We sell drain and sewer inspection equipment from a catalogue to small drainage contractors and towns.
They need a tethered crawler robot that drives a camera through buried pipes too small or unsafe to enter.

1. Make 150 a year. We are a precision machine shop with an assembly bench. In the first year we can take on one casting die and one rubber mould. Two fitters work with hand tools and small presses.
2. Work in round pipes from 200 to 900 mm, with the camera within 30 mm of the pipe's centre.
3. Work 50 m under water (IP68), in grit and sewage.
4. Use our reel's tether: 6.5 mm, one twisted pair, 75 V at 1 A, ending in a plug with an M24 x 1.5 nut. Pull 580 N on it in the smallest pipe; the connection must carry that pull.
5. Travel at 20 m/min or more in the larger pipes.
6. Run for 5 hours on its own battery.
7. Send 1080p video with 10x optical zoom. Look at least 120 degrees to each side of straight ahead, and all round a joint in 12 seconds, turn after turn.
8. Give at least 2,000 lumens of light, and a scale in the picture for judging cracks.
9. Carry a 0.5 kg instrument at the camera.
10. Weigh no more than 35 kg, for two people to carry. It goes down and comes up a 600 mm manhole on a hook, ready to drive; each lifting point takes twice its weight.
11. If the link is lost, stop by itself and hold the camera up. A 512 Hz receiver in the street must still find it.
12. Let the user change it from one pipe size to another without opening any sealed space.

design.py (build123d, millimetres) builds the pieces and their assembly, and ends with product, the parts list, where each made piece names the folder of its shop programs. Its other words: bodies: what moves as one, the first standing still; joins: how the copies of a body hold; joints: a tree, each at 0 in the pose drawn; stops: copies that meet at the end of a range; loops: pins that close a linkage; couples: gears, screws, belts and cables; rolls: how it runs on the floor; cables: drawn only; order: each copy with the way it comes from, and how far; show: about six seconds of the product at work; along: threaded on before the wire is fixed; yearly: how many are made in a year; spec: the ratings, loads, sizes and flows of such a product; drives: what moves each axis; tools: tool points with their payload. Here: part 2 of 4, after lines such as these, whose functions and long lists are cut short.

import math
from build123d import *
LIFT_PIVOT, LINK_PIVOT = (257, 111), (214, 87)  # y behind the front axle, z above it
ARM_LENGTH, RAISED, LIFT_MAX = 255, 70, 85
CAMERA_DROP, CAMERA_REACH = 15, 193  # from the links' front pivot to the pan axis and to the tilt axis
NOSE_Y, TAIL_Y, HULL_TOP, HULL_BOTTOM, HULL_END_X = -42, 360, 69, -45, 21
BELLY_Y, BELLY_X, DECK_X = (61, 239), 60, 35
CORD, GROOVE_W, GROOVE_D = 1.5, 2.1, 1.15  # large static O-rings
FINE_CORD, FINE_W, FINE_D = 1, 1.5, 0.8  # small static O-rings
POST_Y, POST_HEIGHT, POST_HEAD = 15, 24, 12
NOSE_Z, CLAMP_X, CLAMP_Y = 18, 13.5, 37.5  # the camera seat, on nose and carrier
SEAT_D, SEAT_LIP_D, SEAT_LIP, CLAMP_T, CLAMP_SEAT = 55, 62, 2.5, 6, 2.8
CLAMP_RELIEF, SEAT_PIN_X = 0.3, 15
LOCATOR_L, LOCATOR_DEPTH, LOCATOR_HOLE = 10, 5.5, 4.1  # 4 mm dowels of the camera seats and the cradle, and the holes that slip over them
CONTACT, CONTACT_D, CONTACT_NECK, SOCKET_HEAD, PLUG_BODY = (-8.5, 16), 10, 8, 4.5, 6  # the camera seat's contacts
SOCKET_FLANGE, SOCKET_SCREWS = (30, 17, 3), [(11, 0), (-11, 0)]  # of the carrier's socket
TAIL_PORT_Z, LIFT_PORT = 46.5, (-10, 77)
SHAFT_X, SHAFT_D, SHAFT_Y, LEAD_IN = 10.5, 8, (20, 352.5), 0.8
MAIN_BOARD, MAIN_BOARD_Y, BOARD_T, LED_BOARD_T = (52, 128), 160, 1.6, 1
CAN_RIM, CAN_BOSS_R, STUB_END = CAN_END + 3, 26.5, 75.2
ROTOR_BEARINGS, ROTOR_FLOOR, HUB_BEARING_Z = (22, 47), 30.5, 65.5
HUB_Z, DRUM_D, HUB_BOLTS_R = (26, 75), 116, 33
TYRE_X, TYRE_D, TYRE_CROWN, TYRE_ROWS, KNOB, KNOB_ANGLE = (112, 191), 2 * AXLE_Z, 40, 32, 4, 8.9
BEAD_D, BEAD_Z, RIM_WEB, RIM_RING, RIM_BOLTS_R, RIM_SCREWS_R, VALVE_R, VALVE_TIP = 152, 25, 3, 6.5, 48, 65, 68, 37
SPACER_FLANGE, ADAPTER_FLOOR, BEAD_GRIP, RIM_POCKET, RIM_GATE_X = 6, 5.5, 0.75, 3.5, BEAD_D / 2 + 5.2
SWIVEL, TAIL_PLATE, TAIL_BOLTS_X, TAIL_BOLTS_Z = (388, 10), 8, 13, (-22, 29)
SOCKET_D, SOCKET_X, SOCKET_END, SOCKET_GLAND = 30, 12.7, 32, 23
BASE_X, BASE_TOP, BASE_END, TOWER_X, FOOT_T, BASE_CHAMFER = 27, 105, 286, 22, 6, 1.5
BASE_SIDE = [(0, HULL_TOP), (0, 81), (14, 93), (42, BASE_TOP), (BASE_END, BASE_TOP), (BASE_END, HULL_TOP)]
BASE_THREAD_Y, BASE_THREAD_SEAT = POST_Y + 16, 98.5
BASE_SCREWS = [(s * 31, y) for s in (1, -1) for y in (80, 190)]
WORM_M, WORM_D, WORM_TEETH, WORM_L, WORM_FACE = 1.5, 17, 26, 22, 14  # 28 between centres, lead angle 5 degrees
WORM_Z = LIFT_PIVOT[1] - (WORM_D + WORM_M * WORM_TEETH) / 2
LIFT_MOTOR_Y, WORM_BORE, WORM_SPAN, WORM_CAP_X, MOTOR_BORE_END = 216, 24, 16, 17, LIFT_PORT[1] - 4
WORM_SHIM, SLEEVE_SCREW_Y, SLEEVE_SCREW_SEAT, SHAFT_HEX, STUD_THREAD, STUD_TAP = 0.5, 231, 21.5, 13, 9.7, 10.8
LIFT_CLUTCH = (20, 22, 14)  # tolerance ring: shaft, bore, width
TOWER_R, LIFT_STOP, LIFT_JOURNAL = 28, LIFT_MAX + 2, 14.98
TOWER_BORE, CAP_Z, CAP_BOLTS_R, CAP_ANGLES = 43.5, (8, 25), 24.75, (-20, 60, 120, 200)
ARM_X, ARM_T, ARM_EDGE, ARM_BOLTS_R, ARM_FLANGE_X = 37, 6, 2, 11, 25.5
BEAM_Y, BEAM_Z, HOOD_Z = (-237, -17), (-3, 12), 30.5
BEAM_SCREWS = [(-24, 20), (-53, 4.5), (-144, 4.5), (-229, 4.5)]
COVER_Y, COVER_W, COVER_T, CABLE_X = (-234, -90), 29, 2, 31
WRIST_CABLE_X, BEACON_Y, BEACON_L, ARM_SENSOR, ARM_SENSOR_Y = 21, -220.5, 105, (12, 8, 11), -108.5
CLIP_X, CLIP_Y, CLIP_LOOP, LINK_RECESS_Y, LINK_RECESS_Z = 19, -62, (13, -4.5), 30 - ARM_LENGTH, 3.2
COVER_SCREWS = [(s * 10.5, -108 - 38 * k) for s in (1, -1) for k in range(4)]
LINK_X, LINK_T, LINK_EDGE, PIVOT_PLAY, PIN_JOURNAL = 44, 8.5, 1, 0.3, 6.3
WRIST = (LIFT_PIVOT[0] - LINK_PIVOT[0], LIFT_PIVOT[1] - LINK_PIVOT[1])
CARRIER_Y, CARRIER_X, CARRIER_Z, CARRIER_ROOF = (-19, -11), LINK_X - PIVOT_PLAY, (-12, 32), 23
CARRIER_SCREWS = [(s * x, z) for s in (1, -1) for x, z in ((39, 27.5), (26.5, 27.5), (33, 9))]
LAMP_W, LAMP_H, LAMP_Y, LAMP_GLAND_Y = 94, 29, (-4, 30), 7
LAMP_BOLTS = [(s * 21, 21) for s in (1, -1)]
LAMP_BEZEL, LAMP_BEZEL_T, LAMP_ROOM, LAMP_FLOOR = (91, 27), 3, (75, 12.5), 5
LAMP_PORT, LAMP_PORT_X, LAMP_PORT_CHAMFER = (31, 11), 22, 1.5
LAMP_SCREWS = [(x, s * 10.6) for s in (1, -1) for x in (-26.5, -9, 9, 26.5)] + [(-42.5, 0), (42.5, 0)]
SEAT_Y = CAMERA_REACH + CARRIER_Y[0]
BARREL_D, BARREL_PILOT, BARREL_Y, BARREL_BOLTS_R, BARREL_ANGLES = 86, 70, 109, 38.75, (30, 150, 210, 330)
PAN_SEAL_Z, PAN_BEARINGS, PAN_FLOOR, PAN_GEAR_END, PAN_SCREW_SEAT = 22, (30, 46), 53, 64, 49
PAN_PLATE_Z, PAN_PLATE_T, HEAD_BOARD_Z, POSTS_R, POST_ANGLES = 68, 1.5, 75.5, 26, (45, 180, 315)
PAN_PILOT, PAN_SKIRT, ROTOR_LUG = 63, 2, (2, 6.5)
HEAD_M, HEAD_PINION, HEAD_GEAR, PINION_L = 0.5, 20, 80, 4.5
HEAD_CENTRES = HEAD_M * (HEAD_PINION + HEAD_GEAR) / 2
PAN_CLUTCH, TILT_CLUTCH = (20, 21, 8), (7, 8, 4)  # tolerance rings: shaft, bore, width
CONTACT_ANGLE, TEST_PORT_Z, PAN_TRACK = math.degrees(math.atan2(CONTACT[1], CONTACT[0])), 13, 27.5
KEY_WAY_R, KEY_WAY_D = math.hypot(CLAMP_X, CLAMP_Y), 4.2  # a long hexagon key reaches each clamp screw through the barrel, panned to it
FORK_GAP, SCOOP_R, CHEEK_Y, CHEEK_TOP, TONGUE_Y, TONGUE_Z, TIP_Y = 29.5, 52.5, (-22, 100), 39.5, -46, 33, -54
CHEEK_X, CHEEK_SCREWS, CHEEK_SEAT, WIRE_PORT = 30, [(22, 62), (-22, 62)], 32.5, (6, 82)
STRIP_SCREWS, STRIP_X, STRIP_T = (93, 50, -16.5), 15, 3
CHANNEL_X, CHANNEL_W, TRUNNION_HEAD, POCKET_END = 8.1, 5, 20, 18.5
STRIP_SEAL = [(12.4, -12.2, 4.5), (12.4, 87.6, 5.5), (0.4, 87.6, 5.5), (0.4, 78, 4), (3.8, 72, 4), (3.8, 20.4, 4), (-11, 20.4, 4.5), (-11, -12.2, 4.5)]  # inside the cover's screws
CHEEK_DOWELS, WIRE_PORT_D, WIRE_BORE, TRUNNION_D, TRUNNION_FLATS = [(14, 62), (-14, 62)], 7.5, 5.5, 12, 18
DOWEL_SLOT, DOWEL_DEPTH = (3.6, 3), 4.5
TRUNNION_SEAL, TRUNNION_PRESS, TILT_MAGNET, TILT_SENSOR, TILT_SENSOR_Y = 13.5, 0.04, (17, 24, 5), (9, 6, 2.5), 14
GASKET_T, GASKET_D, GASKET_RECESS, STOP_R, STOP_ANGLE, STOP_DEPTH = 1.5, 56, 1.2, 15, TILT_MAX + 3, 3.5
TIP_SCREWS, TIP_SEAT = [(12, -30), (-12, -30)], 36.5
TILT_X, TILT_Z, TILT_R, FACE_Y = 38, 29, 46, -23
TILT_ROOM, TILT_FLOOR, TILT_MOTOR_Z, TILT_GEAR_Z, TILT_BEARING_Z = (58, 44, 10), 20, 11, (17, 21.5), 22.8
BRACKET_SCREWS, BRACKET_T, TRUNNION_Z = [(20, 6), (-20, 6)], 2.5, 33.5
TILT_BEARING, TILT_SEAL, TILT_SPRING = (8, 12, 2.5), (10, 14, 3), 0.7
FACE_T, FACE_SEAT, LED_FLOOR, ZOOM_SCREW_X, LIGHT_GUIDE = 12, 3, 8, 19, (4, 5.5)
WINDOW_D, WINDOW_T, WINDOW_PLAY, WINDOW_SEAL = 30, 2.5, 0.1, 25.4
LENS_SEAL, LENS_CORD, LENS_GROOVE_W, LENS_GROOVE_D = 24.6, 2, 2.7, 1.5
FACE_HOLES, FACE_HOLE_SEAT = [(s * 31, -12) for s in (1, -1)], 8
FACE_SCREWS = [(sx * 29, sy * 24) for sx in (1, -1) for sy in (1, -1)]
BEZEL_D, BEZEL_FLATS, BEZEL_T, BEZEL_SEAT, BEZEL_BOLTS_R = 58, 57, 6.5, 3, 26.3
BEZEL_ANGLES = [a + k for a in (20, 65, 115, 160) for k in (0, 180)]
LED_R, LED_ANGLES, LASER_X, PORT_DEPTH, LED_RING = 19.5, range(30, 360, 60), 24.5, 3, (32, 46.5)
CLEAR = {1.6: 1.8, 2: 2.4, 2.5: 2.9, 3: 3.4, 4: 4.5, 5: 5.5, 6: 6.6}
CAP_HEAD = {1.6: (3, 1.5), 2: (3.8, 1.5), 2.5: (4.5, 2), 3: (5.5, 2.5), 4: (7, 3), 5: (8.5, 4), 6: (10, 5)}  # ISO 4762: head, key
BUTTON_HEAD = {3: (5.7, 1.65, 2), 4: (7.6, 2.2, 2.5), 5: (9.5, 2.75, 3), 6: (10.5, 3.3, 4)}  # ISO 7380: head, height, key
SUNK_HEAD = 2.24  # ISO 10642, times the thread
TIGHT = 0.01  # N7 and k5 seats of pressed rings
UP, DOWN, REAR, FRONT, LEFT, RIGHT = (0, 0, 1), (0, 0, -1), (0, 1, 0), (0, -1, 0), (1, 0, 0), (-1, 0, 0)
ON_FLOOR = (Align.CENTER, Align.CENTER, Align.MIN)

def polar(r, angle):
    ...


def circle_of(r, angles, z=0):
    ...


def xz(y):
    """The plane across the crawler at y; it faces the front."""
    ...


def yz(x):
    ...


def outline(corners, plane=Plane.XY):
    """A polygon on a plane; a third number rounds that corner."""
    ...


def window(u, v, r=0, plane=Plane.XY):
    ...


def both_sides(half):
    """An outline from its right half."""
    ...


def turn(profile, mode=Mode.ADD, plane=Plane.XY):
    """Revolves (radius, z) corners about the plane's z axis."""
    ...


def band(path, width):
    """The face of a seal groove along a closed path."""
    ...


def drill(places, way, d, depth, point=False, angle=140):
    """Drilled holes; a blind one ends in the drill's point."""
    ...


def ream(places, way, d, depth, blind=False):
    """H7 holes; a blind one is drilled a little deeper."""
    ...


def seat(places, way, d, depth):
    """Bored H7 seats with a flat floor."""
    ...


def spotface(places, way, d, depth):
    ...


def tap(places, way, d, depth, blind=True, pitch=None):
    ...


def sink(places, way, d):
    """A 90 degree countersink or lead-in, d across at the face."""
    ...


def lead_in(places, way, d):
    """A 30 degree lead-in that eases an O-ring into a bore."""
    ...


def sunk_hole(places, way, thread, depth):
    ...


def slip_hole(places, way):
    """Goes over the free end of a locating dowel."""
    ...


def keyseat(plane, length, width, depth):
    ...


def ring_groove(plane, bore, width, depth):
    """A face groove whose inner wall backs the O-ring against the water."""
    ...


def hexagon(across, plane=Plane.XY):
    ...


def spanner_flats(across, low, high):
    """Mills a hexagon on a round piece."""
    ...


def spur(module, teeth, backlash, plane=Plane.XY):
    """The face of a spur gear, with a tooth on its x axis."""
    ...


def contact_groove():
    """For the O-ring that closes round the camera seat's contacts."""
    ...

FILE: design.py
def make_tyre():
    """10 x 3 inch tyre with its tube and bent valve, which stands clear of rim and drum for a 20 mm pump chuck."""
    r, bead, heel = TYRE_D / 2, BEAD_D / 2, BEAD_Z + BEAD_GRIP
    middle, carcass = r - TYRE_CROWN, TYRE_CROWN - KNOB
    shoulder, air = polar(carcass, 77), [(3, 20), (16, 30), (29, 24), (39, 9)]
    with BuildSketch(Plane.XZ) as section:
        with BuildLine():
            Polyline((bead + 6, heel), (bead - BEAD_GRIP, heel), (bead - BEAD_GRIP, -heel), (bead + 6, -heel))
            for s in (1, -1):
                ThreePointArc((bead + 6, s * heel), (bead + 8.5, s * 30.5), (middle + shoulder[0], s * shoulder[1]))
            ThreePointArc((middle + shoulder[0], shoulder[1]), (middle + carcass, 0), (middle + shoulder[0], -shoulder[1]))
        make_face()
        add(outline([(bead + r, s * z) for s, wall in ((1, air), (-1, air[::-1])) for r, z in wall]), mode=Mode.SUBTRACT)
    with BuildSketch(Plane.XZ) as crown:
        with Locations((polar(r, KNOB_ANGLE / 2)[0] - TYRE_CROWN, 0)):
            Circle(TYRE_CROWN)
            Circle(carcass - 2, mode=Mode.SUBTRACT)
        add(window((middle + 10.9, r + 1), (-50, 50)), mode=Mode.INTERSECT)
    skin = extrude(crown.sketch, 12, both=True) & extrude(outline([(0, 0), polar(2 * r, -KNOB_ANGLE / 2), polar(2 * r, KNOB_ANGLE / 2)]), r, both=True)
    centre, shoulder_block = [(-12, -7.8), (12, -11.8), (12, 11.8), (-12, 7.8)], [(-12, 13.2), (12, 17.2), (12, 42), (-12, 42)]
    twin, edge_block = [(-12, 4), (12, 2), (12, 23.2), (-12, 20.3)], [(-12, 25.2), (12, 28.1), (12, 42), (-12, 42)]
    block = lambda corners, s=1: skin & Solid.extrude(outline([(y, s * z) for y, z in corners], yz(middle)), (TYRE_CROWN + 1, 0, 0))
    rows = [[block(centre), *(block(shoulder_block, s) for s in (1, -1))], [block(c, s) for c in (twin, edge_block) for s in (1, -1)]]
    with BuildPart() as tyre:
        revolve(section.sketch, Axis.Z)
        add([knob.rotate(Axis.Z, 360 * (k + 0.5) / TYRE_ROWS) for k in range(TYRE_ROWS) for knob in rows[k % 2]])
        extrude(yz(VALVE_R) * Face(Wire.make_circle(3)), bead + 1 - VALVE_R)
        with Locations((VALVE_R, 0, -3)):
            Cylinder(3.8, VALVE_TIP + 3, align=ON_FLOOR)
        drill([(VALVE_R, 0, VALVE_TIP)], DOWN, 3, VALVE_TIP + 1.5)
        drill([(VALVE_R, 0, 0)], LEFT, 2, bead + 8 - VALVE_R)
    return tyre.part


# ================================================================ tail
def make_tail_fork():
    """About the swivel axis."""
    back, r = TAIL_Y - SWIVEL[0], SOCKET_D / 2
    with BuildPart() as fork:
        extrude(window((-HULL_END_X, HULL_END_X), (-40, 26), 4, xz(back)), -TAIL_PLATE)
        extrude(outline([(back, -r - 7), (12, -r - 7, 4), (12, 11, 10), (back, 11)], yz(0)), SOCKET_X + PIN_JOURNAL, both=True)
        extrude(window((-SOCKET_X - PIVOT_PLAY, SOCKET_X + PIVOT_PLAY), (-r, 40), 5.5, xz(back + TAIL_PLATE)), -50, mode=Mode.SUBTRACT)
        extrude(window((-7, 7), (18, 26), 0, xz(back)), -TAIL_PLATE - 2.6)  # stop for the raised socket
        ream([(SOCKET_X + PIN_JOURNAL, 0, 0)], RIGHT, 10, 2 * (SOCKET_X + PIN_JOURNAL))
        drill([(s * TAIL_BOLTS_X, back, z - SWIVEL[1]) for s in (1, -1) for z in TAIL_BOLTS_Z], REAR, CLEAR[5], TAIL_PLATE)
    return fork.part


def socket_blank():
    r, end = SOCKET_D / 2, SOCKET_END
    with BuildPart() as blank:
        turn([(0, 1 - r), (r, 1 - r, r - 1), (r, end), (10.9, end), (10.9, end + 3), (12, end + 3), (12, end + 11), (11, end + 12), (8.5, end + 12), (8, end + 11.5), (8, 17), (0, 17)])
    return blank.part


def make_tether_socket():
    blank = socket_blank()
    with BuildPart() as socket:
        add(blank)
        Box(2 * SOCKET_X, 40, 100, mode=Mode.INTERSECT)
        tap([(SOCKET_X, 0, 0)], RIGHT, 6, 2 * SOCKET_X, blind=False)
        tap([(-SOCKET_X, 0, SOCKET_GLAND)], LEFT, 8, SOCKET_X - 6, blind=False, pitch=1)
    return socket.part


def make_pivot_pin():
    """Its shoulder seats at z = 0."""
    top = PIN_JOURNAL + 0.1
    with BuildPart() as pin:
        turn([(0, -9), (2.4, -9), (3, -8.4), (3, -1.6), (2.3, -1.6), (2.3, 0), (3.7, 0), (3.98, 0.3), (3.98, top), (6.5, top), (6.5, top + 1.6), (5.9, top + 2.2), (0, top + 2.2)])
        with Locations((0, 0, top + 2.2)):
            Box(20, 1.5, 2 * 1.3, mode=Mode.SUBTRACT)  # driver slot
    return pin.part


# ================================================================ lift
def make_arm_base():
    y, z = LIFT_PIVOT
    top, end, r = HULL_TOP, BASE_END, TOWER_R
    ledge = lambda u: (y + u, z + (u * math.cos(math.radians(LIFT_STOP)) - BEAM_Y[1]) / math.sin(math.radians(LIFT_STOP)))  # the hood's rear edge lands here: the lift's top stop
    with BuildPart() as base:
        extrude(outline(BASE_SIDE, yz(0)), BASE_X, both=True)
        chamfer(base.edges().filter_by(Axis.X, reverse=True).filter_by(lambda edge: edge.center().Z > top + 1 and edge.center().Y < end - 1), BASE_CHAMFER)
        extrude(outline([(y - 50, BASE_TOP), (y - 50, top), (end, top), ledge(end - y), (*ledge(23), 6.5), (y + r / 2, z + r), (y - r / 2, z + r), (y - r, z + r / 2), (y - r, z + 6, 8), (y - 38, BASE_TOP, 8)], yz(0)), TOWER_X, both=True)
        extrude(outline([(BELLY_Y[0], top), (BELLY_Y[1], top), (BELLY_Y[1], top + FOOT_T), (BELLY_Y[0] + 8, top + FOOT_T, 7), (BELLY_Y[0], 91), (34, 91), (20, 80), (20, top)], yz(0)), DECK_X, both=True)
        keyseat(Plane((0, POST_Y - 15, BASE_TOP), REAR, UP), 43, 13, BASE_TOP - top)
        spotface([(0, BASE_THREAD_Y, BASE_TOP)], DOWN, 8, BASE_TOP - BASE_THREAD_SEAT)  # the drill starts square on it
        tap([(0, BASE_THREAD_Y, BASE_THREAD_SEAT)], DOWN, 6, 10)  # for accessories
        extrude(window((-22, 22), (44, 63), 6.5, Plane.XY.offset(top)), 31, mode=Mode.SUBTRACT)
        for s in (1, -1):
            inward = (-s, 0, 0)
            extrude(window((s * 14.5, s * 24), (118, 202), 4.5, Plane.XY.offset(top)), 31, mode=Mode.SUBTRACT)
            spotface([(s * DECK_X, y, z)], inward, 2 * r + 1, DECK_X - TOWER_X)
            lead_in([(s * TOWER_X, y, z)], inward, TOWER_BORE)
            tap([(s * TOWER_X, y + u, z + v) for u, v, _ in circle_of(CAP_BOLTS_R, CAP_ANGLES)], inward, 2.5, 6)
            tap([(s * BASE_X, *LINK_PIVOT)], inward, 8, STUD_TAP, pitch=1)
            tap([(s * WORM_CAP_X, end, WORM_Z)], FRONT, 4, 8)
        seat([(TOWER_X, y, z)], RIGHT, TOWER_BORE, 2 * TOWER_X)
        drill([(0, end, WORM_Z)], FRONT, 22.5, end - MOTOR_BORE_END, point=True, angle=118)
        seat([(0, end, WORM_Z)], FRONT, WORM_BORE, end - LIFT_MOTOR_Y)
        lead_in([(0, end, WORM_Z)], FRONT, WORM_BORE)
        drill([(*LIFT_PORT, top)], UP, 7, WORM_Z - top, point=True)
        spotface([(*LIFT_PORT, top)], UP, CONTACT_D + 0.1, PLUG_BODY)
        ring_groove(Plane((*LIFT_PORT, top), z_dir=DOWN), CONTACT_D + 2, GROOVE_W, GROOVE_D)
        spotface([(BASE_X, SLEEVE_SCREW_Y, WORM_Z)], RIGHT, 8, BASE_X - SLEEVE_SCREW_SEAT)
        tap([(SLEEVE_SCREW_SEAT, SLEEVE_SCREW_Y, WORM_Z)], RIGHT, 4, SLEEVE_SCREW_SEAT - WORM_BORE / 2 + 1, blind=False)
        drill([(u, v, top) for u, v in BASE_SCREWS], UP, CLEAR[4], FOOT_T)
    return base.part


def lift_shaft_blank(stock=0):
    """stock: what is left on the land and the seal tracks for the grinder."""
    end, land, track = ARM_X - 0.3, LIFT_CLUTCH[0] / 2 + stock, LIFT_JOURNAL / 2 + stock
    with BuildPart() as blank:
        half = [(land, CAP_Z[0] - 1 - stock), (land - 0.5 - stock, CAP_Z[0] - 0.5), (8.9, CAP_Z[0] - 0.5), (8.9, CAP_Z[0]), (track, CAP_Z[0]), (track, ARM_FLANGE_X), (7.35, ARM_FLANGE_X + 1), (7.35, end - 1.2), (6.2, end), (0, end)]
        turn([(r, -z) for r, z in reversed(half)] + half)
        for s in (1, -1):
            tap([(0, 0, s * end)], (0, 0, -s), 5, 12)
    return blank.part


def make_lift_shaft():
    """The land in its middle carries the worm wheel on its tolerance ring; the seals run on hardened, ground tracks."""
    blank = lift_shaft_blank()
    with BuildPart() as shaft:
        add(blank)
        spanner_flats(SHAFT_HEX, ARM_FLANGE_X, ARM_X)
        spanner_flats(SHAFT_HEX, -ARM_X, -ARM_FLANGE_X)
    return shaft.part


def make_tower_cap():
    start, end, r, race = *CAP_Z, TOWER_BORE / 2 - 0.02, (24 - TIGHT) / 2
    with BuildPart() as cap:
        turn([(12.3, start), (r - 0.5, start), (r, start + 1), (r, 16), (r - GROOVE_D, 16), (r - GROOVE_D, 16 + GROOVE_W), (r, 16 + GROOVE_W), (r, TOWER_X), (TOWER_R, TOWER_X), (TOWER_R, end),
              (13.4, end), (13, end - 0.6), (13, end - 7), (10.5, end - 7), (10.5, start + 5), (race, start + 5), (race, start + 0.3)])
        sunk_hole(circle_of(CAP_BOLTS_R, CAP_ANGLES, end), DOWN, 2.5, end - TOWER_X)
    return cap.part


def make_worm_cap():
    depth, r = BASE_END - LIFT_PIVOT[0] - WORM_SPAN - 6 - WORM_SHIM, WORM_BORE / 2 - 0.02
    with BuildPart() as cap:
        turn([(0, 1 - depth), (9.5, 1 - depth), (9.5, -depth), (r - 0.4, -depth), (r, 0.8 - depth), (r, -4.2), (r - GROOVE_D, -4.2), (r - GROOVE_D, GROOVE_W - 4.2), (r, GROOVE_W - 4.2), (r, 0), (22, 0), (22, 4), (0, 4)])
        Box(50, 2 * (WORM_Z - HULL_TOP) - 0.5, 20, mode=Mode.INTERSECT)
        drill([(s * WORM_CAP_X, 0, 4) for s in (1, -1)], DOWN, CLEAR[4], 4)
    return cap.part


def make_motor_sleeve():
    end, r = LIFT_PIVOT[0] - WORM_SPAN - 6 - LIFT_MOTOR_Y, WORM_BORE / 2 - 0.03
    with BuildPart() as sleeve:
        turn([(5.03, 0), (r - 0.2, 0), (r, 0.5), (r, end), (10.3, end), (10.3, 3), (5.03, 3)])
        drill(circle_of(8, (30, 150, 270), 0), UP, CLEAR[2], 3)
        drill([(0, -r, SLEEVE_SCREW_Y - LIFT_MOTOR_Y)], REAR, 4.1, 3)
    return sleeve.part


def make_arm_flange():
    with BuildPart() as flange:
        turn([(0, ARM_FLANGE_X), (14.5, ARM_FLANGE_X), (15, ARM_FLANGE_X + 0.5), (15, ARM_X), (0, ARM_X)])
        extrude(hexagon(SHAFT_HEX + 0.03), ARM_X, mode=Mode.SUBTRACT)
        tap(circle_of(ARM_BOLTS_R, range(45, 360, 90), ARM_X), DOWN, 4, ARM_X - ARM_FLANGE_X, blind=False)
    return flange.part


ARM_BOLT_ANGLES = range(0, 360, 90)


def arm_side(s):
    """The arm's pieces lie folded, about the lift axis. The side's outer face looks toward s."""
    nose, face, inward = -ARM_LENGTH - 12, s * ARM_T, (-s, 0, 0)
    with BuildPart() as side:
        extrude(outline([(nose, BEAM_Z[1], 11.9), (-55, BEAM_Z[1], 6.5), (-43, HOOD_Z, 5), (29, HOOD_Z, 29), (29, -29, 29), (-18, -29, 15), (-30, -12, 8), (nose, -12, 11.9)], yz(0)), face)
        fillet(side.edges().filter_by_position(Axis.X, face, face), ARM_EDGE)
        drill([(face, y, z) for y, z in BEAM_SCREWS + [polar(ARM_BOLTS_R, a) for a in ARM_BOLT_ANGLES]], inward, CLEAR[4], ARM_T)
        drill([(face, 0, 0)], inward, CLEAR[5], ARM_T)
        drill([(face, BEAM_SCREWS[2][0], -7)], inward, 2.5, ARM_T)
        ream([(face, -ARM_LENGTH, 0)], inward, 10, ARM_T)
    return side.part


def make_arm_side_left():
    return arm_side(1)


def make_arm_side_right():
    return arm_side(-1)


def make_arm_beam():
    (front, rear), (low, high) = BEAM_Y, BEAM_Z
    under = Plane.XY.offset(low)
    with BuildPart() as beam:
        extrude(outline([(front, low), (rear, low), (rear, HOOD_Z), (-43, HOOD_Z, 5), (-55, high, 6.5), (front, high, 4)], yz(0)), ARM_X, both=True)
        extrude(window((-26, 26), (-40, 0), 6.5, under), HOOD_Z - 3 - low, mode=Mode.SUBTRACT)  # room for the tower
        extrude(window((-6.5, 6.5), (BEACON_Y - 4.5, COVER_Y[1] - 10), 4.5, under), 12, mode=Mode.SUBTRACT)  # beacon and arm sensor
        keyseat(Plane((10, COVER_Y[1], low), (2, 3, 0), DOWN), 44, 5, 8.5)  # their lead
        for s in (1, -1):
            for span in ((-134, -64), (-219, -154)):
                extrude(window((s * 16.5, s * 33), span, 6.5, under), 10, mode=Mode.SUBTRACT)
            keyseat(Plane((s * CABLE_X, BEAM_SCREWS[2][0], low), REAR, DOWN), 44, 4, 4)  # grips the cable
            keyseat(Plane((s * WRIST_CABLE_X, front + 8, low), REAR, DOWN), 40, 6, 10)  # leads it over the wrist's axis
            tap([(s * ARM_X, y, z) for y, z in BEAM_SCREWS], (-s, 0, 0), 4, 7.5)
            tap([(s * 24, y, high) for y in (-80, -100, -120, -170, -190)], DOWN, 4, high - low - 10, blind=False)  # for accessories
        tap([(x, y, low) for x, y in COVER_SCREWS], UP, 2.5, 7)
        tap([(s * CLIP_X, CLIP_Y, high) for s in (1, -1)], DOWN, 3, high - low, blind=False)
    return beam.part


def make_beacon_cover():
    with BuildPart() as cover:
        extrude(window((-COVER_W / 2, COVER_W / 2), COVER_Y, 12), COVER_T)
        sunk_hole([(x, y, 0) for x, y in COVER_SCREWS], UP, 2.5, COVER_T)
    return cover.part


def make_link():
    """Lies along -y from its rear pivot; +x is its outer face."""
    nose = -ARM_LENGTH - 10.5
    with BuildPart() as link:
        extrude(outline(both_sides([(14.5, 14.5, 14.4), (14.5, -20, 100), (10.5, -95, 100), (10.5, nose, 10.4)]), Plane((0, 0, 0), UP, RIGHT)), -LINK_T)
        fillet(link.edges().group_by(Axis.X)[-1], LINK_EDGE)
        ream([(LINK_T, 0, 0)], RIGHT, 12, LINK_T)
        ream([(LINK_T, -ARM_LENGTH, 0)], RIGHT, 10, LINK_T)
        spotface([(LINK_T, -ARM_LENGTH, 0)], RIGHT, 14, LINK_T - PIN_JOURNAL + PIVOT_PLAY)
        keyseat(Plane((LINK_T, LINK_RECESS_Y, 0), UP, LEFT), 15, 9, 3)
        tap([(LINK_T - 3, LINK_RECESS_Y, s * LINK_RECESS_Z) for s in (1, -1)], RIGHT, 3, LINK_T - 3, blind=False)  # for accessories
    return link.part


STUD_END = LINK_X + LINK_T + 0.1


def make_link_stud():
    collar, tip = LINK_X - 0.1, BASE_X - STUD_THREAD
    with BuildPart() as stud:
        turn([(0, tip), (3.4, tip), (4, tip + 0.6), (4, BASE_X - 1.6), (3.3, BASE_X - 1.6), (3.3, BASE_X), (8, BASE_X), (8, collar), (4.98, collar), (4.98, STUD_END - 0.4), (4.6, STUD_END), (0, STUD_END)])
        for s in (1, -1):
            extrude(window((s * 7, s * 9), (-8, 8), 0, Plane.XY.offset(BASE_X + 4)), 9, mode=Mode.SUBTRACT)  # spanner flats
        tap([(0, 0, STUD_END)], DOWN, 6, 12)
    return stud.part


# ================================================================ carrier and lamp
def make_carrier_plate():
    (front, back), (low, top) = CARRIER_Y, CARRIER_Z
    with BuildPart() as plate:
        extrude(outline(both_sides([(HULL_END_X, -CAMERA_DROP - CLAMP_Y - 6, 8), (HULL_END_X, low, 7), (CARRIER_X, low, 5), (CARRIER_X, top, 3)]), xz(back)), back - front)
        tap([(s * CLAMP_X, front, k * CLAMP_Y - CAMERA_DROP) for s in (1, -1) for k in (1, -1)], REAR, 3, back - front, blind=False)
        sunk_hole([(x, front, z) for x, z in CARRIER_SCREWS], REAR, 3, back - front)
        tap([(s * 33, front, 21.5) for s in (1, -1)], REAR, 3, back - front, blind=False)  # for accessories
        x, z = CONTACT[0], CONTACT[1] - CAMERA_DROP
        drill([(x, front, z)], REAR, CONTACT_D + 0.1, back - front)  # the socket comes in from behind, on its cable
        sink([(x, back, z)], FRONT, CONTACT_D + LEAD_IN)
        tap([(x + u, front, z + v) for u, v in SOCKET_SCREWS], REAR, 3, back - front, blind=False)
        ream([(SEAT_PIN_X, front, -CAMERA_DROP)], REAR, 4, LOCATOR_DEPTH, blind=True)
    return plate.part


def make_carrier_block():
    front, (low, top), (y, z) = CARRIER_Y[1], CARRIER_Z, WRIST
    lug = ARM_X - PIVOT_PLAY
    with BuildPart() as block:
        extrude(outline([(front, low), (17, low, 6), (17, top), (front, top)], yz(0)), CARRIER_X, both=True)
        extrude(outline([(10, -4), (17, -4), (17, 3, 5.5), (y - 10, z - 10, 10), (y + 10, z - 10, 8.9), (y + 10, top, 8.9), (10, top)], yz(0)), lug, both=True)
        extrude(window((-27, 27), (low - 10, CARRIER_ROOF), 0, xz(front)), -80, mode=Mode.SUBTRACT)
        extrude(window((-27, 27), (28, 70), 4.5, Plane.XY.offset(top)), -20, mode=Mode.SUBTRACT)
        for s in (1, -1):
            tap([(s * CARRIER_X, 0, 0)], (-s, 0, 0), 6, 11)
            tap([(s * lug, y, z)], (-s, 0, 0), 6, lug - 27, blind=False)
        tap([(u, front, v) for u, v in CARRIER_SCREWS], REAR, 3, 9)
        drill([(u, v, top) for u, v in LAMP_BOLTS], DOWN, CLEAR[4], top - CARRIER_ROOF)
        extrude(window((-14.5, 14.5), (LAMP_GLAND_Y - 8, 40), 4.5, Plane.XY.offset(top)), -20, mode=Mode.SUBTRACT)  # for the lamp's gland and the cables' loops
    return block.part


def stadium(size, grow=0, plane=Plane.XY):
    with BuildSketch() as sketch:
        SlotOverall(size[0] + 2 * grow, size[1] + 2 * grow)
    return plane * sketch.face()


def lamp_seal_path():
    return stadium(LAMP_ROOM, 1.7).outer_wire()


def make_lamp_housing():
    """The lamp's pieces face +z from the housing's front."""
    w, h, depth = LAMP_W / 2, LAMP_H / 2, LAMP_Y[1] - LAMP_Y[0]
    with BuildPart() as housing:
        extrude(outline(both_sides([(w, -h), (w, h, 12)])), -depth)
        extrude(outline([(-h, 0), (h, 0), (h, -14, 10), (-2, -depth), (-h, -depth)], yz(0)), w, both=True, mode=Mode.INTERSECT)
        extrude(stadium(LAMP_ROOM), -LAMP_FLOOR, mode=Mode.SUBTRACT)
        extrude(window((-4.5, 4.5), (-LAMP_ROOM[1] / 2, 4), 3.2), -16, mode=Mode.SUBTRACT)  # for the leads
        extrude(band(lamp_seal_path(), FINE_W), FINE_D, dir=DOWN, mode=Mode.SUBTRACT)
        tap([(x, y, 0) for x, y in LAMP_SCREWS], DOWN, 2, 5)
        tap([(0, -h, LAMP_Y[0] - LAMP_GLAND_Y)], REAR, 8, h - 5, blind=False, pitch=1)
        tap([(x, -h, LAMP_Y[0] - y) for x, y in LAMP_BOLTS], REAR, 4, 8)
    return housing.part


def make_lamp_window():
    """Cast sheet; its screw holes are drilled wide, so that it can grow when the lamp warms it."""
    with BuildPart() as pane:
        extrude(stadium(LAMP_BEZEL), LAMP_BEZEL_T)
        drill([(x, y, LAMP_BEZEL_T) for x, y in LAMP_SCREWS], DOWN, 2.6, LAMP_BEZEL_T)
    return pane.part


def make_lamp_bezel():
    with BuildPart() as bezel:
        extrude(stadium(LAMP_BEZEL), LAMP_BEZEL_T)
        for s in (1, -1):
            keyseat(Plane((s * LAMP_PORT_X, 0, LAMP_BEZEL_T)), *LAMP_PORT, LAMP_BEZEL_T)
        chamfer([edge for port in bezel.faces().sort_by(Axis.Z)[-1].inner_wires() for edge in port.edges()], LAMP_PORT_CHAMFER)
        sunk_hole([(x, y, LAMP_BEZEL_T) for x, y in LAMP_SCREWS], DOWN, 2, LAMP_BEZEL_T)
    return bezel.part


def make_lamp_board():
    with BuildPart() as board:
        extrude(stadium(LAMP_ROOM, -0.25), LED_BOARD_T)
    return board.part


# ================================================================ camera head
def make_pan_spindle():
    """The leads run from the plug in its seat face through a cross hole, which is also the head's test port, to the slip ring."""
    first, land, inward = PAN_BEARINGS[0], PAN_CLUTCH[0] / 2, (*polar(-1, CONTACT_ANGLE), 0)
    with BuildPart() as spindle:
        turn([(0, 0), (SEAT_LIP_D / 2, 0), (SEAT_LIP_D / 2, SEAT_LIP), (SEAT_D / 2, SEAT_LIP), (SEAT_D / 2, PAN_SEAL_Z - 1.5), (SEAT_D / 2 - 0.5, PAN_SEAL_Z - 1), (PAN_TRACK / 2, PAN_SEAL_Z - 1),
              (PAN_TRACK / 2, first - 0.6), (PAN_TRACK / 2 - 0.3, first), (12.5, first), (12.5, PAN_FLOOR - 0.6), (12.2, PAN_FLOOR - 0.1), (land, PAN_FLOOR - 0.1), (land, PAN_GEAR_END), (9.5, PAN_GEAR_END),
              (9.5, PAN_GEAR_END + 1.3), (land, PAN_GEAR_END + 1.3), (land, 66.6), (9.6, 67), (6.3, 67), (6.3, 41), (4.5, 41), (4.5, 9), (0, 7.4)])
        Box(2 * HULL_END_X, 80, 200, mode=Mode.INTERSECT)
        drill([(*CONTACT, 0)], UP, 7, TEST_PORT_Z + 1, point=True)
        spotface([(*CONTACT, 0)], UP, CONTACT_D + 0.1, PLUG_BODY)
        contact_groove()
        port = circle_of(SEAT_D / 2, [CONTACT_ANGLE], TEST_PORT_Z)
        drill(port, inward, 6.75, SEAT_D / 2 - 1)
        tap(port, inward, 8, 8.5)
        slip_hole([(SEAT_PIN_X, 0, 0)], UP)
    return spindle.part


def make_pan_hub():
    first, second = PAN_BEARINGS
    face, r, pilot, race = SEAT_Y - BARREL_Y, BARREL_D / 2, BARREL_PILOT / 2 - 0.02, (37 - TIGHT) / 2
    with BuildPart() as hub:
        turn([(20.4, PAN_SEAL_Z), (25, PAN_SEAL_Z), (26, PAN_SEAL_Z + 1), (26, 43, 1), (r - 1.5, 43), (r, 44.5), (r, face - 0.5), (r - 0.5, face), (pilot, face), (pilot, face + 1.5), (pilot - GROOVE_D, face + 1.5),
              (pilot - GROOVE_D, face + 1.5 + GROOVE_W), (pilot, face + 1.5 + GROOVE_W), (pilot, face + 5.2), (pilot - 0.4, face + 6), (PAN_PILOT / 2 + 0.5, face + 6), (PAN_PILOT / 2, face + 5.2),
              (PAN_PILOT / 2, PAN_FLOOR), (18.8, PAN_FLOOR), (race, PAN_FLOOR - 0.3),
              (race, second), (17, second), (17, first + 7), (race, first + 7), (race, PAN_SEAL_Z + 7), (20, PAN_SEAL_Z + 7), (20, PAN_SEAL_Z + 0.6)])
        drill(circle_of(BARREL_BOLTS_R, BARREL_ANGLES, 43), UP, CLEAR[3], face - 43)
        spotface(circle_of(BARREL_BOLTS_R, BARREL_ANGLES, 43), UP, 6, PAN_SCREW_SEAT - 43)
        for s in (1, -1):
            keyseat(Plane((s * (KEY_WAY_R + 3), 0, face)), 12, 7, face - 43)  # notches, in line with the fork's key ways
        tap(circle_of(POSTS_R, POST_ANGLES, PAN_FLOOR), DOWN, 2.5, 6.5)
    return hub.part


def make_pan_gear():
    with BuildPart() as gear:
        extrude(spur(HEAD_M, HEAD_GEAR, 0.05, Plane.XY.offset(PAN_GEAR_END - 5)), 5)
        turn([(0, PAN_FLOOR), (14, PAN_FLOOR), (14, PAN_GEAR_END), (0, PAN_GEAR_END)])
        Cylinder(PAN_CLUTCH[1] / 2, 200, mode=Mode.SUBTRACT)
    return gear.part


def make_head_pinion():
    with BuildPart() as pinion:
        extrude(spur(HEAD_M, HEAD_PINION, 0.05), PINION_L)
        with BuildSketch():
            Circle(1.52)
            with Locations((1.02, 0)):
                Rectangle(1, 4, align=(Align.MIN, Align.CENTER), mode=Mode.SUBTRACT)
        extrude(amount=PINION_L, mode=Mode.SUBTRACT)  # for the N20 motor's 3 mm D-shaft
    return pinion.part


def head_disc():
    with BuildSketch() as disc:
        Circle(31)
        Rectangle(70, 45, mode=Mode.INTERSECT)
    return disc.face()


def make_pan_plate():
    """Its rim pilots in the hub, in line with the bearings, and so sets the mesh. The slip ring's rotor passes through clear, and only its lug lies in the notch."""
    r, (lug_w, lug_r) = PAN_PILOT / 2 - 0.04, ROTOR_LUG
    with BuildPart() as plate:
        turn([(4, 0), (r - 2, 0), (r - 2, -PAN_SKIRT), (r - 0.3, -PAN_SKIRT), (r, 0.5 - PAN_SKIRT), (r, PAN_PLATE_T), (4, PAN_PLATE_T)])
        keyseat(Plane((-lug_r / 2, 0, PAN_PLATE_T)), lug_r + 3, lug_w + 0.6, PAN_PLATE_T)
        drill(circle_of(POSTS_R, POST_ANGLES), UP, CLEAR[2.5], PAN_PLATE_T)
        ream([(HEAD_CENTRES, 0, 0)], UP, 4.02, PAN_PLATE_T)  # for the motor's boss
        drill([(HEAD_CENTRES, s * 4.5, 0) for s in (1, -1)], UP, CLEAR[1.6], PAN_PLATE_T)
    return plate.part


HEAD_NOTCH = (HEAD_CENTRES - 6.5, 7.5)
HEAD_PLUGS = {"slip ring": (-9, 17), "pan motor": (6, 17), "tilt housing": (-4, -16.5), "tilt sensor": (-1, 9)}

def make_head_board():
    with BuildPart() as board:
        extrude(head_disc(), BOARD_T)
        extrude(window((HEAD_NOTCH[0], 40), (-HEAD_NOTCH[1], HEAD_NOTCH[1]), 1), BOARD_T, mode=Mode.SUBTRACT)
        drill(circle_of(POSTS_R, POST_ANGLES), UP, 2.7, BOARD_T)
        drill([(0, 0, 0)], UP, 5, BOARD_T)
    return board.part


def make_fork_body():
    r = BARREL_D / 2
    with BuildPart() as fork:
        turn([(0, -40), (r, -40), (r, 0.5 - BARREL_Y), (r - 0.5, -BARREL_Y), (BARREL_PILOT / 2 + 0.4, -BARREL_Y), (BARREL_PILOT / 2, 0.8 - BARREL_Y), (BARREL_PILOT / 2, 6.5 - BARREL_Y), (0, 6.5 - BARREL_Y)], plane=xz(0))
        with BuildSketch(xz(BARREL_Y)) as room:
            Circle(32.5)
            Rectangle(70, 48, mode=Mode.INTERSECT)
            fillet(room.vertices(), 6.5)
        extrude(amount=BARREL_Y - 71, mode=Mode.SUBTRACT)
        Cylinder(SCOOP_R, BARREL_D, mode=Mode.SUBTRACT)
        for s in (1, -1):
            extrude(outline([(s * 17, 40), (s * 50, 40), (s * 50, 85)]), r, both=True, mode=Mode.SUBTRACT)
            extrude(window((-r, r), (30, CHEEK_Y[1]), 0, Plane.XY.offset(s * FORK_GAP)), s * 20, mode=Mode.SUBTRACT)
            tap([(x, y, s * FORK_GAP) for x, y in CHEEK_SCREWS], (0, 0, -s), 4, 10)
            port = [(s * WIRE_PORT[0], WIRE_PORT[1], s * FORK_GAP)]
            drill(port, (0, 0, -s), WIRE_PORT_D, FORK_GAP - 24)
            ring_groove(Plane(port[0], z_dir=(0, 0, s)), WIRE_PORT_D + 2, FINE_W, FINE_D)
            ream([(x, y, s * FORK_GAP) for x, y in CHEEK_DOWELS], (0, 0, -s), 3, 4, blind=True)
        drill([(s * KEY_WAY_R, BARREL_Y, 0) for s in (1, -1)], FRONT, KEY_WAY_D, 42)
        tap([(x, BARREL_Y, z) for x, z, _ in circle_of(BARREL_BOLTS_R, BARREL_ANGLES)], FRONT, 3, 10)
    return fork.part


def cheek_channel(plane):
    """The lower cheek's carries the camera's harness, the upper one's the tilt sensor and its lead."""
    flat = TRUNNION_FLATS / 2 + 0.05
    with BuildSketch() as way:
        with Locations((CHANNEL_X, (WIRE_PORT[1] + 10) / 2)):
            SlotOverall(WIRE_PORT[1] - 10 + CHANNEL_W, CHANNEL_W, rotation=90)
        add(window((-flat, flat), (-TRUNNION_HEAD / 2 - 0.3, POCKET_END), 3.2))
    return plane * way.face()


def strip_seal_path():
    return outline(STRIP_SEAL, Plane.XY.offset(CHEEK_TOP)).outer_wire()


def make_fork_cheek():
    top = Plane.XY.offset(CHEEK_TOP)
    with BuildPart() as cheek:
        extrude(window((-CHEEK_X, CHEEK_X), (TONGUE_Y, CHEEK_Y[1]), 0, Plane.XY.offset(FORK_GAP)), CHEEK_TOP - FORK_GAP)
        Cylinder(BARREL_D / 2, 300, rotation=(90, 0, 0), mode=Mode.INTERSECT)
        extrude(tip_plan(), 60, mode=Mode.INTERSECT)
        extrude(window((-40, 40), (TIP_Y, CHEEK_Y[0]), 0, top), TONGUE_Z - CHEEK_TOP, mode=Mode.SUBTRACT)
        extrude(cheek_channel(top), TRUNNION_Z - CHEEK_TOP, mode=Mode.SUBTRACT)
        extrude(band(strip_seal_path(), GROOVE_W), GROOVE_D, dir=DOWN, mode=Mode.SUBTRACT)
        ring_groove(Plane.XY.offset(TRUNNION_Z), TRUNNION_SEAL, FINE_W + 0.1, FINE_D)  # for a long 1.5 cutter
        with BuildSketch(Plane.XY.offset(FORK_GAP)):
            SlotArc(Edge.make_three_point_arc(*[polar(STOP_R, 90 + turned) for turned in (-STOP_ANGLE, 0, STOP_ANGLE)]), 3.4)
        extrude(amount=2.3, mode=Mode.SUBTRACT)  # its ends stop the tilt
        ream([(0, 0, TRUNNION_Z)], DOWN, TRUNNION_D, TRUNNION_Z - FORK_GAP)
        locating, clocking = [(x, y, FORK_GAP) for x, y in CHEEK_DOWELS]
        ream([locating], UP, 3, DOWEL_DEPTH, blind=True)
        sink([locating], UP, 3 + LEAD_IN)
        keyseat(Plane(clocking, LEFT, DOWN), *DOWEL_SLOT, DOWEL_DEPTH)  # it points at the first dowel, so both go in whatever their distance
        sink([clocking], UP, DOWEL_SLOT[0] + LEAD_IN)
        drill([(*WIRE_PORT, CHEEK_TOP)], DOWN, WIRE_PORT_D, CHEEK_TOP - FORK_GAP)
        drill([(x, y, CHEEK_SEAT) for x, y in CHEEK_SCREWS], DOWN, CLEAR[4], CHEEK_SEAT - FORK_GAP)
        spotface([(x, y, CHEEK_TOP) for x, y in CHEEK_SCREWS], DOWN, 7.5, CHEEK_TOP - CHEEK_SEAT)
        tap([(0, y, CHEEK_TOP) for y in STRIP_SCREWS], DOWN, 3, 6.5)
        tap([(x, y, TONGUE_Z) for x, y in TIP_SCREWS], DOWN, 2.5, TONGUE_Z - FORK_GAP, blind=False)
    return cheek.part


def tip_plan():
    """The fork seen along the tilt axis: straight sides and a round nose."""
    with BuildSketch() as plan:
        with BuildLine():
            Polyline((CHEEK_X, TIP_Y + 13.5), (CHEEK_X, BARREL_Y), (-CHEEK_X, BARREL_Y), (-CHEEK_X, TIP_Y + 13.5))
            ThreePointArc((-CHEEK_X, TIP_Y + 13.5), (0, TIP_Y), (CHEEK_X, TIP_Y + 13.5))
        make_face()
    return plan.face()


def strip_plan():
    return window((-STRIP_X, STRIP_X), (CHEEK_Y[0] + 1, CHEEK_Y[1] - 0.5), 3)


def make_cheek_cover():
    with BuildPart() as cover:
        extrude(strip_plan(), STRIP_T)
        sunk_hole([(0, y, STRIP_T) for y in STRIP_SCREWS], DOWN, 3, STRIP_T)
    return cover.part


def make_cheek_tip():
    back, crest = CHEEK_Y[0] - 0.1, CHEEK_TOP + STRIP_T
    with BuildPart() as tip:
        with BuildSketch(xz(back)):
            with BuildLine():
                Polyline((CHEEK_X, 35), (CHEEK_X, FORK_GAP), (-CHEEK_X, FORK_GAP), (-CHEEK_X, 35))
                ThreePointArc((-CHEEK_X, 35), (0, crest), (CHEEK_X, 35))
            make_face()
        extrude(amount=back - TIP_Y + 1)
        extrude(tip_plan(), 60, mode=Mode.INTERSECT)
        extrude(outline([(back, crest + 0.5), (TIP_Y - 1, crest + 0.5), (TIP_Y - 1, 35.8)], yz(0)), 40, both=True, mode=Mode.SUBTRACT)
        extrude(window((-40, 40), (TONGUE_Y - 0.1, 0), 0, Plane.XY.offset(TONGUE_Z)), -10, mode=Mode.SUBTRACT)
        drill([(x, y, TIP_SEAT) for x, y in TIP_SCREWS], DOWN, CLEAR[2.5], TIP_SEAT - TONGUE_Z)
        spotface([(x, y, crest) for x, y in TIP_SCREWS], DOWN, 5, crest - TIP_SEAT)
    return tip.part


def trunnion(bore, tip, shoulder):
    """bore and tip: the corners of its inside, from the head down, and of its end, as far as the bearing's journal. It is pressed into the cheek until its head shuts the O-ring's groove."""
    journal, track, fit, head = TILT_BEARING[0] / 2, TILT_SEAL[0] / 2, (TRUNNION_D + TRUNNION_PRESS) / 2, TRUNNION_HEAD / 2
    with BuildPart() as pin:
        turn([*bore, *tip, (journal, shoulder), (track - 0.3, shoulder), (track, shoulder + 0.5), (track, FORK_GAP), (fit - 0.3, FORK_GAP), (fit, FORK_GAP + 0.5), (fit, TRUNNION_Z), (head, TRUNNION_Z), (head, TRUNNION_Z + 1.5)])
        Box(TRUNNION_FLATS, 2 * TRUNNION_HEAD, 100, mode=Mode.INTERSECT)  # flats that key it in the cheek
    return pin.part


def make_wire_trunnion():
    """The harness turns over a bell mouth, and fills a third of the bore."""
    r, journal, end, top = WIRE_BORE / 2, TILT_BEARING[0] / 2, TILT_BEARING_Z - 0.5, TRUNNION_Z + 1.5
    return trunnion([(r, top, 3.8), (r, end, 0.6)], [(journal - 0.3, end), (journal, end + 0.3)], TILT_BEARING_Z + TILT_BEARING[2])


def make_gear_trunnion():
    """Its shoulder stands back for the wave washer that takes up the tilt's end play."""
    land, journal, (end, step) = TILT_CLUTCH[0] / 2, TILT_BEARING[0] / 2, TILT_GEAR_Z
    return trunnion([(0, TRUNNION_Z + 1.5), (0, end)], [(land - 0.3, end), (land, end + 0.3), (land, step), (journal - 0.3, step), (journal, step + 0.3)], TILT_BEARING_Z + TILT_BEARING[2] + TILT_SPRING)


def tilt_section(plane):
    with BuildSketch() as section:
        with BuildLine():
            for s in (1, -1):
                ThreePointArc((s * 32.5, TILT_Z), (s * TILT_X, 0), (s * 32.5, -TILT_Z))
                Line((32.5, s * TILT_Z), (-32.5, s * TILT_Z))
        make_face()
    face = section.face()
    return plane * (face if face.normal_at().Z > 0 else -face)


def tilt_room(grow, plane):
    w, h = TILT_ROOM[0] / 2 + grow, TILT_ROOM[1] / 2 + grow
    return window((-w, w), (-h, h), TILT_ROOM[2] + grow, plane)


def tilt_seal_path():
    return tilt_room(2.2, xz(FACE_Y)).outer_wire()


def make_tilt_housing():
    h = TILT_ROOM[1] / 2
    with BuildPart() as housing:
        extrude(tilt_section(xz(FACE_Y)), FACE_Y - TILT_R - 1)
        Cylinder(TILT_R, 80, mode=Mode.INTERSECT)
        extrude(tilt_room(0, xz(FACE_Y)), FACE_Y - TILT_FLOOR, mode=Mode.SUBTRACT)
        extrude(window((-14, 14), (-h, h), 6.5, xz(TILT_FLOOR)), -12, mode=Mode.SUBTRACT)
        extrude(band(tilt_seal_path(), FINE_W), FINE_D, dir=REAR, mode=Mode.SUBTRACT)
        for s in (1, -1):
            drill([(0, 0, s * TILT_Z)], (0, 0, -s), 10.5, TILT_Z - h)
            seat([(0, 0, s * TILT_Z)], (0, 0, -s), TILT_BEARING[1] - TIGHT, TILT_Z - TILT_BEARING_Z)
            seat([(0, 0, s * TILT_Z)], (0, 0, -s), TILT_SEAL[1], TILT_SEAL[2])
            sink([(0, 0, s * TILT_Z)], (0, 0, -s), TILT_SEAL[1] + 0.6)
            ream([(0, STOP_R, s * TILT_Z)], (0, 0, -s), 3, STOP_DEPTH, blind=True)
        ring_groove(Plane.XY.offset(TILT_Z), TILT_MAGNET[0] - 0.1, (TILT_MAGNET[1] - TILT_MAGNET[0]) / 2 + 0.1, TILT_MAGNET[2] + 0.1)
        tap([(x, FACE_Y, z) for x, z in FACE_SCREWS], REAR, 2.5, 8)
        tap([(x, TILT_FLOOR, z) for x, z in BRACKET_SCREWS], REAR, 3, 6.5)
    return housing.part


def make_tilt_gear():
    """Its hub stands 0.4 under the bearing."""
    hub = TILT_BEARING_Z - 0.4 - TILT_GEAR_Z[0]
    with BuildPart() as gear:
        extrude(spur(HEAD_M, HEAD_GEAR, 0.05), TILT_GEAR_Z[1] - TILT_GEAR_Z[0])
        Cylinder(4.9, hub, align=ON_FLOOR)
        ream([(0, 0, hub)], DOWN, TILT_CLUTCH[1], hub)
    return gear.part


def make_tilt_bracket():
    front, top = TILT_FLOOR - BRACKET_T, TILT_MOTOR_Z + PAN_PLATE_T
    with BuildPart() as bracket:
        extrude(window((-25, 25), (0, top), 2, xz(TILT_FLOOR)), BRACKET_T)
        extrude(window((-8, 8), (front, HEAD_CENTRES + 5), 0, Plane.XY.offset(TILT_MOTOR_Z)), PAN_PLATE_T)
        sunk_hole([(x, front, z) for x, z in BRACKET_SCREWS], REAR, 3, BRACKET_T)
        drill([(0, HEAD_CENTRES, top)], DOWN, 4.1, PAN_PLATE_T)
        drill([(s * 4.5, HEAD_CENTRES, top) for s in (1, -1)], DOWN, CLEAR[1.6], PAN_PLATE_T)
    return bracket.part


LED_WIRE_ANGLE = 240
LED_WIRE = polar(LED_R + 0.5, LED_WIRE_ANGLE)


def face_blank():
    with BuildPart() as blank:
        turn([(12.1, 0), (44, 0), (44, 2.5), (BEZEL_D / 2 + 0.5, FACE_T), (12.1, FACE_T)])
    return blank.part


def make_face_plate():
    """The head's front pieces face +z. The bezel lands on its rim and on the land round the lens, so that machined depths set every squeeze."""
    blank = face_blank()
    with BuildPart() as plate:
        add(blank)
        extrude(tilt_section(Plane.XY), FACE_T, mode=Mode.INTERSECT)
        turn([(r, z) for r, z in ((LED_RING[0] / 2 - 0.25, LED_FLOOR), (LED_RING[1] / 2 + 0.25, LED_FLOOR), (LED_RING[1] / 2 + 0.25, FACE_T), (LED_RING[0] / 2 - 0.25, FACE_T))], Mode.SUBTRACT)
        ring_groove(Plane.XY.offset(FACE_T), LED_RING[1], (GASKET_D - LED_RING[1]) / 2 + 0.2, GASKET_RECESS)
        ring_groove(Plane.XY.offset(FACE_T), WINDOW_SEAL, GROOVE_W, GROOVE_D)
        spotface([(x, y, FACE_T) for x, y in FACE_HOLES], DOWN, 3.5, FACE_T - FACE_HOLE_SEAT)  # the drill starts square on it
        drill([(x, y, FACE_HOLE_SEAT) for x, y in FACE_HOLES], DOWN, 2.5, 1.5, point=True)
        drill([(x, y, FACE_SEAT) for x, y in FACE_SCREWS], DOWN, CLEAR[2.5], FACE_SEAT)
        spotface([(x, y, FACE_T) for x, y in FACE_SCREWS], DOWN, 5.5, FACE_T - FACE_SEAT)
        drill([(s * LASER_X, 0, 0) for s in (1, -1)], UP, 4.1, FACE_T)
        drill([(*LED_WIRE, LED_FLOOR)], DOWN, 6.5, LED_FLOOR)
        sunk_hole([(s * ZOOM_SCREW_X, 0, LED_FLOOR) for s in (1, -1)], DOWN, 2, LED_FLOOR)
        tap(circle_of(BEZEL_BOLTS_R, BEZEL_ANGLES, FACE_T - GASKET_RECESS), DOWN, 2, 4.8)
    return plate.part


def bezel_blank():
    r, pocket, floor = BEZEL_D / 2, WINDOW_D / 2 + 0.15, WINDOW_T + WINDOW_PLAY
    with BuildPart() as blank:
        turn([(pocket + 0.3, 0), (r, 0), (r, BEZEL_T - 3), (r - 2.5, BEZEL_T), (14.3, BEZEL_T), (14.3, BEZEL_T - 0.4), (12.4, BEZEL_T - 0.4), (11.5, BEZEL_T - 1.3), (11.5, floor), (pocket, floor), (pocket, 0.3)])
    return blank.part


def make_bezel():
    """The window lies between two O-rings: the one in this groove is squeezed 0.4, the one in the face plate 0.35."""
    blank = bezel_blank()
    with BuildPart() as bezel:
        add(blank)
        Box(2 * BEZEL_D, BEZEL_FLATS, 20, mode=Mode.INTERSECT)
        ring_groove(Plane((0, 0, WINDOW_T + WINDOW_PLAY), z_dir=DOWN), LENS_SEAL, LENS_GROOVE_W, LENS_GROOVE_D)
        ports = circle_of(LED_R, LED_ANGLES, BEZEL_T) + circle_of(LASER_X, (0, 180), BEZEL_T)
        drill(ports, DOWN, 4.5, BEZEL_T)
        spotface(ports, DOWN, 6.1, PORT_DEPTH)
        sink(ports[:6], DOWN, 8)
        drill(circle_of(BEZEL_BOLTS_R, BEZEL_ANGLES, BEZEL_SEAT), DOWN, 2.2, BEZEL_SEAT)
        spotface(circle_of(BEZEL_BOLTS_R, BEZEL_ANGLES, BEZEL_T), DOWN, 4, BEZEL_T - BEZEL_SEAT)
    return bezel.part


def make_bezel_gasket():
    """50 Shore sheet, squeezed 20% in the face plate's recess."""
    with BuildPart() as gasket:
        turn([(LED_RING[1] / 2, 0), (GASKET_D / 2, 0), (GASKET_D / 2, GASKET_T), (LED_RING[1] / 2, GASKET_T)])
        drill(circle_of(LASER_X, (0, 180)), UP, 4, GASKET_T)
        drill(circle_of(BEZEL_BOLTS_R, BEZEL_ANGLES), UP, 2.2, GASKET_T)
    return gasket.part


def make_led_board():
    with BuildPart() as board:
        Cylinder(LED_RING[1] / 2, LED_BOARD_T, align=ON_FLOOR)
        Cylinder(LED_RING[0] / 2, LED_BOARD_T, align=ON_FLOOR, mode=Mode.SUBTRACT)
    return board.part


# ================================================================ bought parts
def key_socket(across, top, depth):
    extrude(hexagon(across, Plane.XY.offset(top)), -depth, mode=Mode.SUBTRACT)


def shank(d, length):
    return [(0, -length), (0.39 * d, -length), (d / 2, 0.11 * d - length)]


def cap_screw(d, length):
    head, key = CAP_HEAD[d]
    with BuildPart() as screw:
        turn(shank(d, length) + [(d / 2, 0), (head / 2, 0), (head / 2, 0.9 * d), (head / 2 - 0.1 * d, d), (0, d)])
        key_socket(key, d, 0.55 * d)
    return screw.part


def button_screw(d, length):
    head, height, key = BUTTON_HEAD[d]
    with BuildPart() as screw:
        turn(shank(d, length) + [(d / 2, 0), (head / 2, 0), (head / 2, 0.3 * height), (0.33 * head, height, 0.5 * height), (0, height)])
        key_socket(key, height, 0.6 * height)
    return screw.part


def sunk_screw(d, length):
    with BuildPart() as screw:
        turn(shank(d, length) + [(d / 2, -(SUNK_HEAD - 1) * d / 2), (SUNK_HEAD * d / 2, 0), (0, 0)])
        key_socket(0.62 * d, 0, 0.4 * d)
    return screw.part


def set_screw(d, length):
    with BuildPart() as screw:
        turn(shank(d, length) + [(d / 2, 0), (0, 0)])
        key_socket(d / 2, 0, 0.4 * length)
    return screw.part


def ring(bore, outside, width):
    """Washers, bushes, spacers, magnet rings, panes and pins."""
    with BuildPart() as tube:
        turn([(bore / 2, 0), (outside / 2, 0), (outside / 2, width), (bore / 2, width)])
    return tube.part


def inner_ring(bore, outside, width):
    return ring(bore, bore + 0.32 * (outside - bore), width)


def shouldered_ring(bore, outside, width):
    """The inner ring of an angular contact bearing; its shoulder lies at z = 0."""
    with BuildPart() as race:
        add(inner_ring(bore, outside, width))
        add(ring(bore, bore + 0.6 * (outside - bore), 0.28))
    return race.part


def outer_ring(bore, outside, width):
    inside, balls = bore / 2 + 0.16 * (outside - bore) + 0.2, bore / 2 + 0.36 * (outside - bore)
    with BuildPart() as race:
        turn([(inside, 0.3), (balls, 0.3), (balls, 0), (outside / 2, 0), (outside / 2, width), (balls, width), (balls, width - 0.3), (inside, width - 0.3)])
    return race.part


def lip_seal(bore, outside, width):
    """Its open side faces +z."""
    lip, case, wall = bore / 2 - 0.15, outside / 2 + 0.1, (outside - bore) / 8
    with BuildPart() as seal:
        turn([(lip + wall, 0), (case, 0), (case, width), (case - wall, width), (case - wall, 0.3 * width), (lip + 1.6 * wall, 0.3 * width), (lip + 1.6 * wall, 0.8 * width), (lip + 0.4 * wall, 0.8 * width), (lip, 0.6 * width)])
    return seal.part


def o_ring(bore, cord):
    with BuildPart() as seal:
        Torus((bore + cord) / 2, cord / 2)
    return seal.part


def laid_o_ring(path, cord):
    with BuildPart() as seal:
        with BuildSketch(Plane(path @ 0, z_dir=path % 0)):
            Circle(cord / 2)
        sweep(path=path)
    return seal.part


def circlip(groove, width, thick):
    with BuildPart() as clip:
        add(ring(groove, groove + 2 * width, thick))
        extrude(window((0, groove), (-1, 1)), thick, mode=Mode.SUBTRACT)
    return clip.part


def tolerance_ring(shaft, bore, width):
    """A split band of spring waves that slips at a set torque."""
    return ring(shaft - 0.04, bore + 0.04, width)


def make_worm():
    """z runs rearward from under the wheel's axis."""
    pitch, root, half, front, race = WORM_D / 2 - 0.05, WORM_D / 2 - 1.2 * WORM_M, WORM_L / 2, LIFT_MOTOR_Y + 6 - LIFT_PIVOT[0], (12 + TIGHT) / 2
    with BuildPart() as worm:
        turn([(0, front), (5.4, front), (5.99, front + 0.6), (5.99, -WORM_SPAN), (root, -WORM_SPAN), (root, -half - 1), (pitch, -half), (pitch, half), (root, half + 1), (root, WORM_SPAN),
              (race, WORM_SPAN), (race, WORM_SPAN + 5.6), (5.6, WORM_SPAN + 6), (0, WORM_SPAN + 6)])
        with BuildSketch(Plane.XY.offset(front)):
            Circle(3.02)
            with Locations((2.52, 0)):
                Rectangle(1, 8, align=(Align.MIN, Align.CENTER), mode=Mode.SUBTRACT)
        extrude(amount=11, mode=Mode.SUBTRACT)  # slides onto the motor's 6 mm D-shaft
    return worm.part


def make_worm_wheel():
    """Its throat wraps the worm, so that the teeth bear on lines."""
    bore, half = LIFT_CLUTCH[1] / 2, WORM_FACE / 2
    with BuildPart() as wheel:
        turn([(bore, -half - 0.5), (bore + 4, -half - 0.5), (bore + 4, -half), (TOWER_BORE / 2 - 0.4, -half), (TOWER_BORE / 2 - 0.4, half), (bore + 4, half), (bore + 4, half + 0.5), (bore, half + 0.5)])
        Torus(LIFT_PIVOT[1] - WORM_Z, WORM_D / 2, mode=Mode.SUBTRACT)
    return wheel.part


def make_contact_socket():
    """Potted, so that it seals unmated too; its face lies at z = 0."""
    with BuildPart() as socket:
        turn([(3.3, 0), (CONTACT_D / 2, 0), (CONTACT_D / 2, -SOCKET_HEAD), (CONTACT_NECK / 2, -SOCKET_HEAD), (CONTACT_NECK / 2, -10), (0, -10), (0, -5), (3, -5), (3, -0.5)])
    return socket.part


def make_carrier_socket():
    """Moulded onto the camera's cable; its flange is screwed to the back of the carrier plate."""
    plate, flange = CARRIER_Y[1] - CARRIER_Y[0], SOCKET_FLANGE[2]
    with BuildPart() as socket:
        turn([(3.3, 0), (CONTACT_D / 2 - 0.3, 0), (CONTACT_D / 2, -0.5), (CONTACT_D / 2, -plate - flange), (3, -plate - flange - 3), (0, -plate - flange - 3), (0, -5), (3, -5), (3, -0.5)])
        extrude(stadium(SOCKET_FLANGE, plane=Plane.XY.offset(-plate)), -flange)
        ring_groove(Plane.XY.offset(-plate), CONTACT_D + 2, FINE_W, FINE_D)
        drill([(x, y, -plate) for x, y in SOCKET_SCREWS], DOWN, CLEAR[3], flange)
    return socket.part


def make_hub_cap():
    """Rubber over steel; it is pressed into the stub bearing's bore."""
    foot, shoulder = HUB_BEARING_Z + 7, HUB_Z[1]
    with BuildPart() as cap:
        turn([(0, STUB_END + 0.2), (12.3, STUB_END + 0.2), (12.3, shoulder - 0.7), (14, shoulder - 0.7), (14, foot), (14.8, foot), (15.15, foot + 0.5), (15.15, shoulder), (13, shoulder), (13, shoulder + 1), (0, shoulder + 1)])
    return cap.part
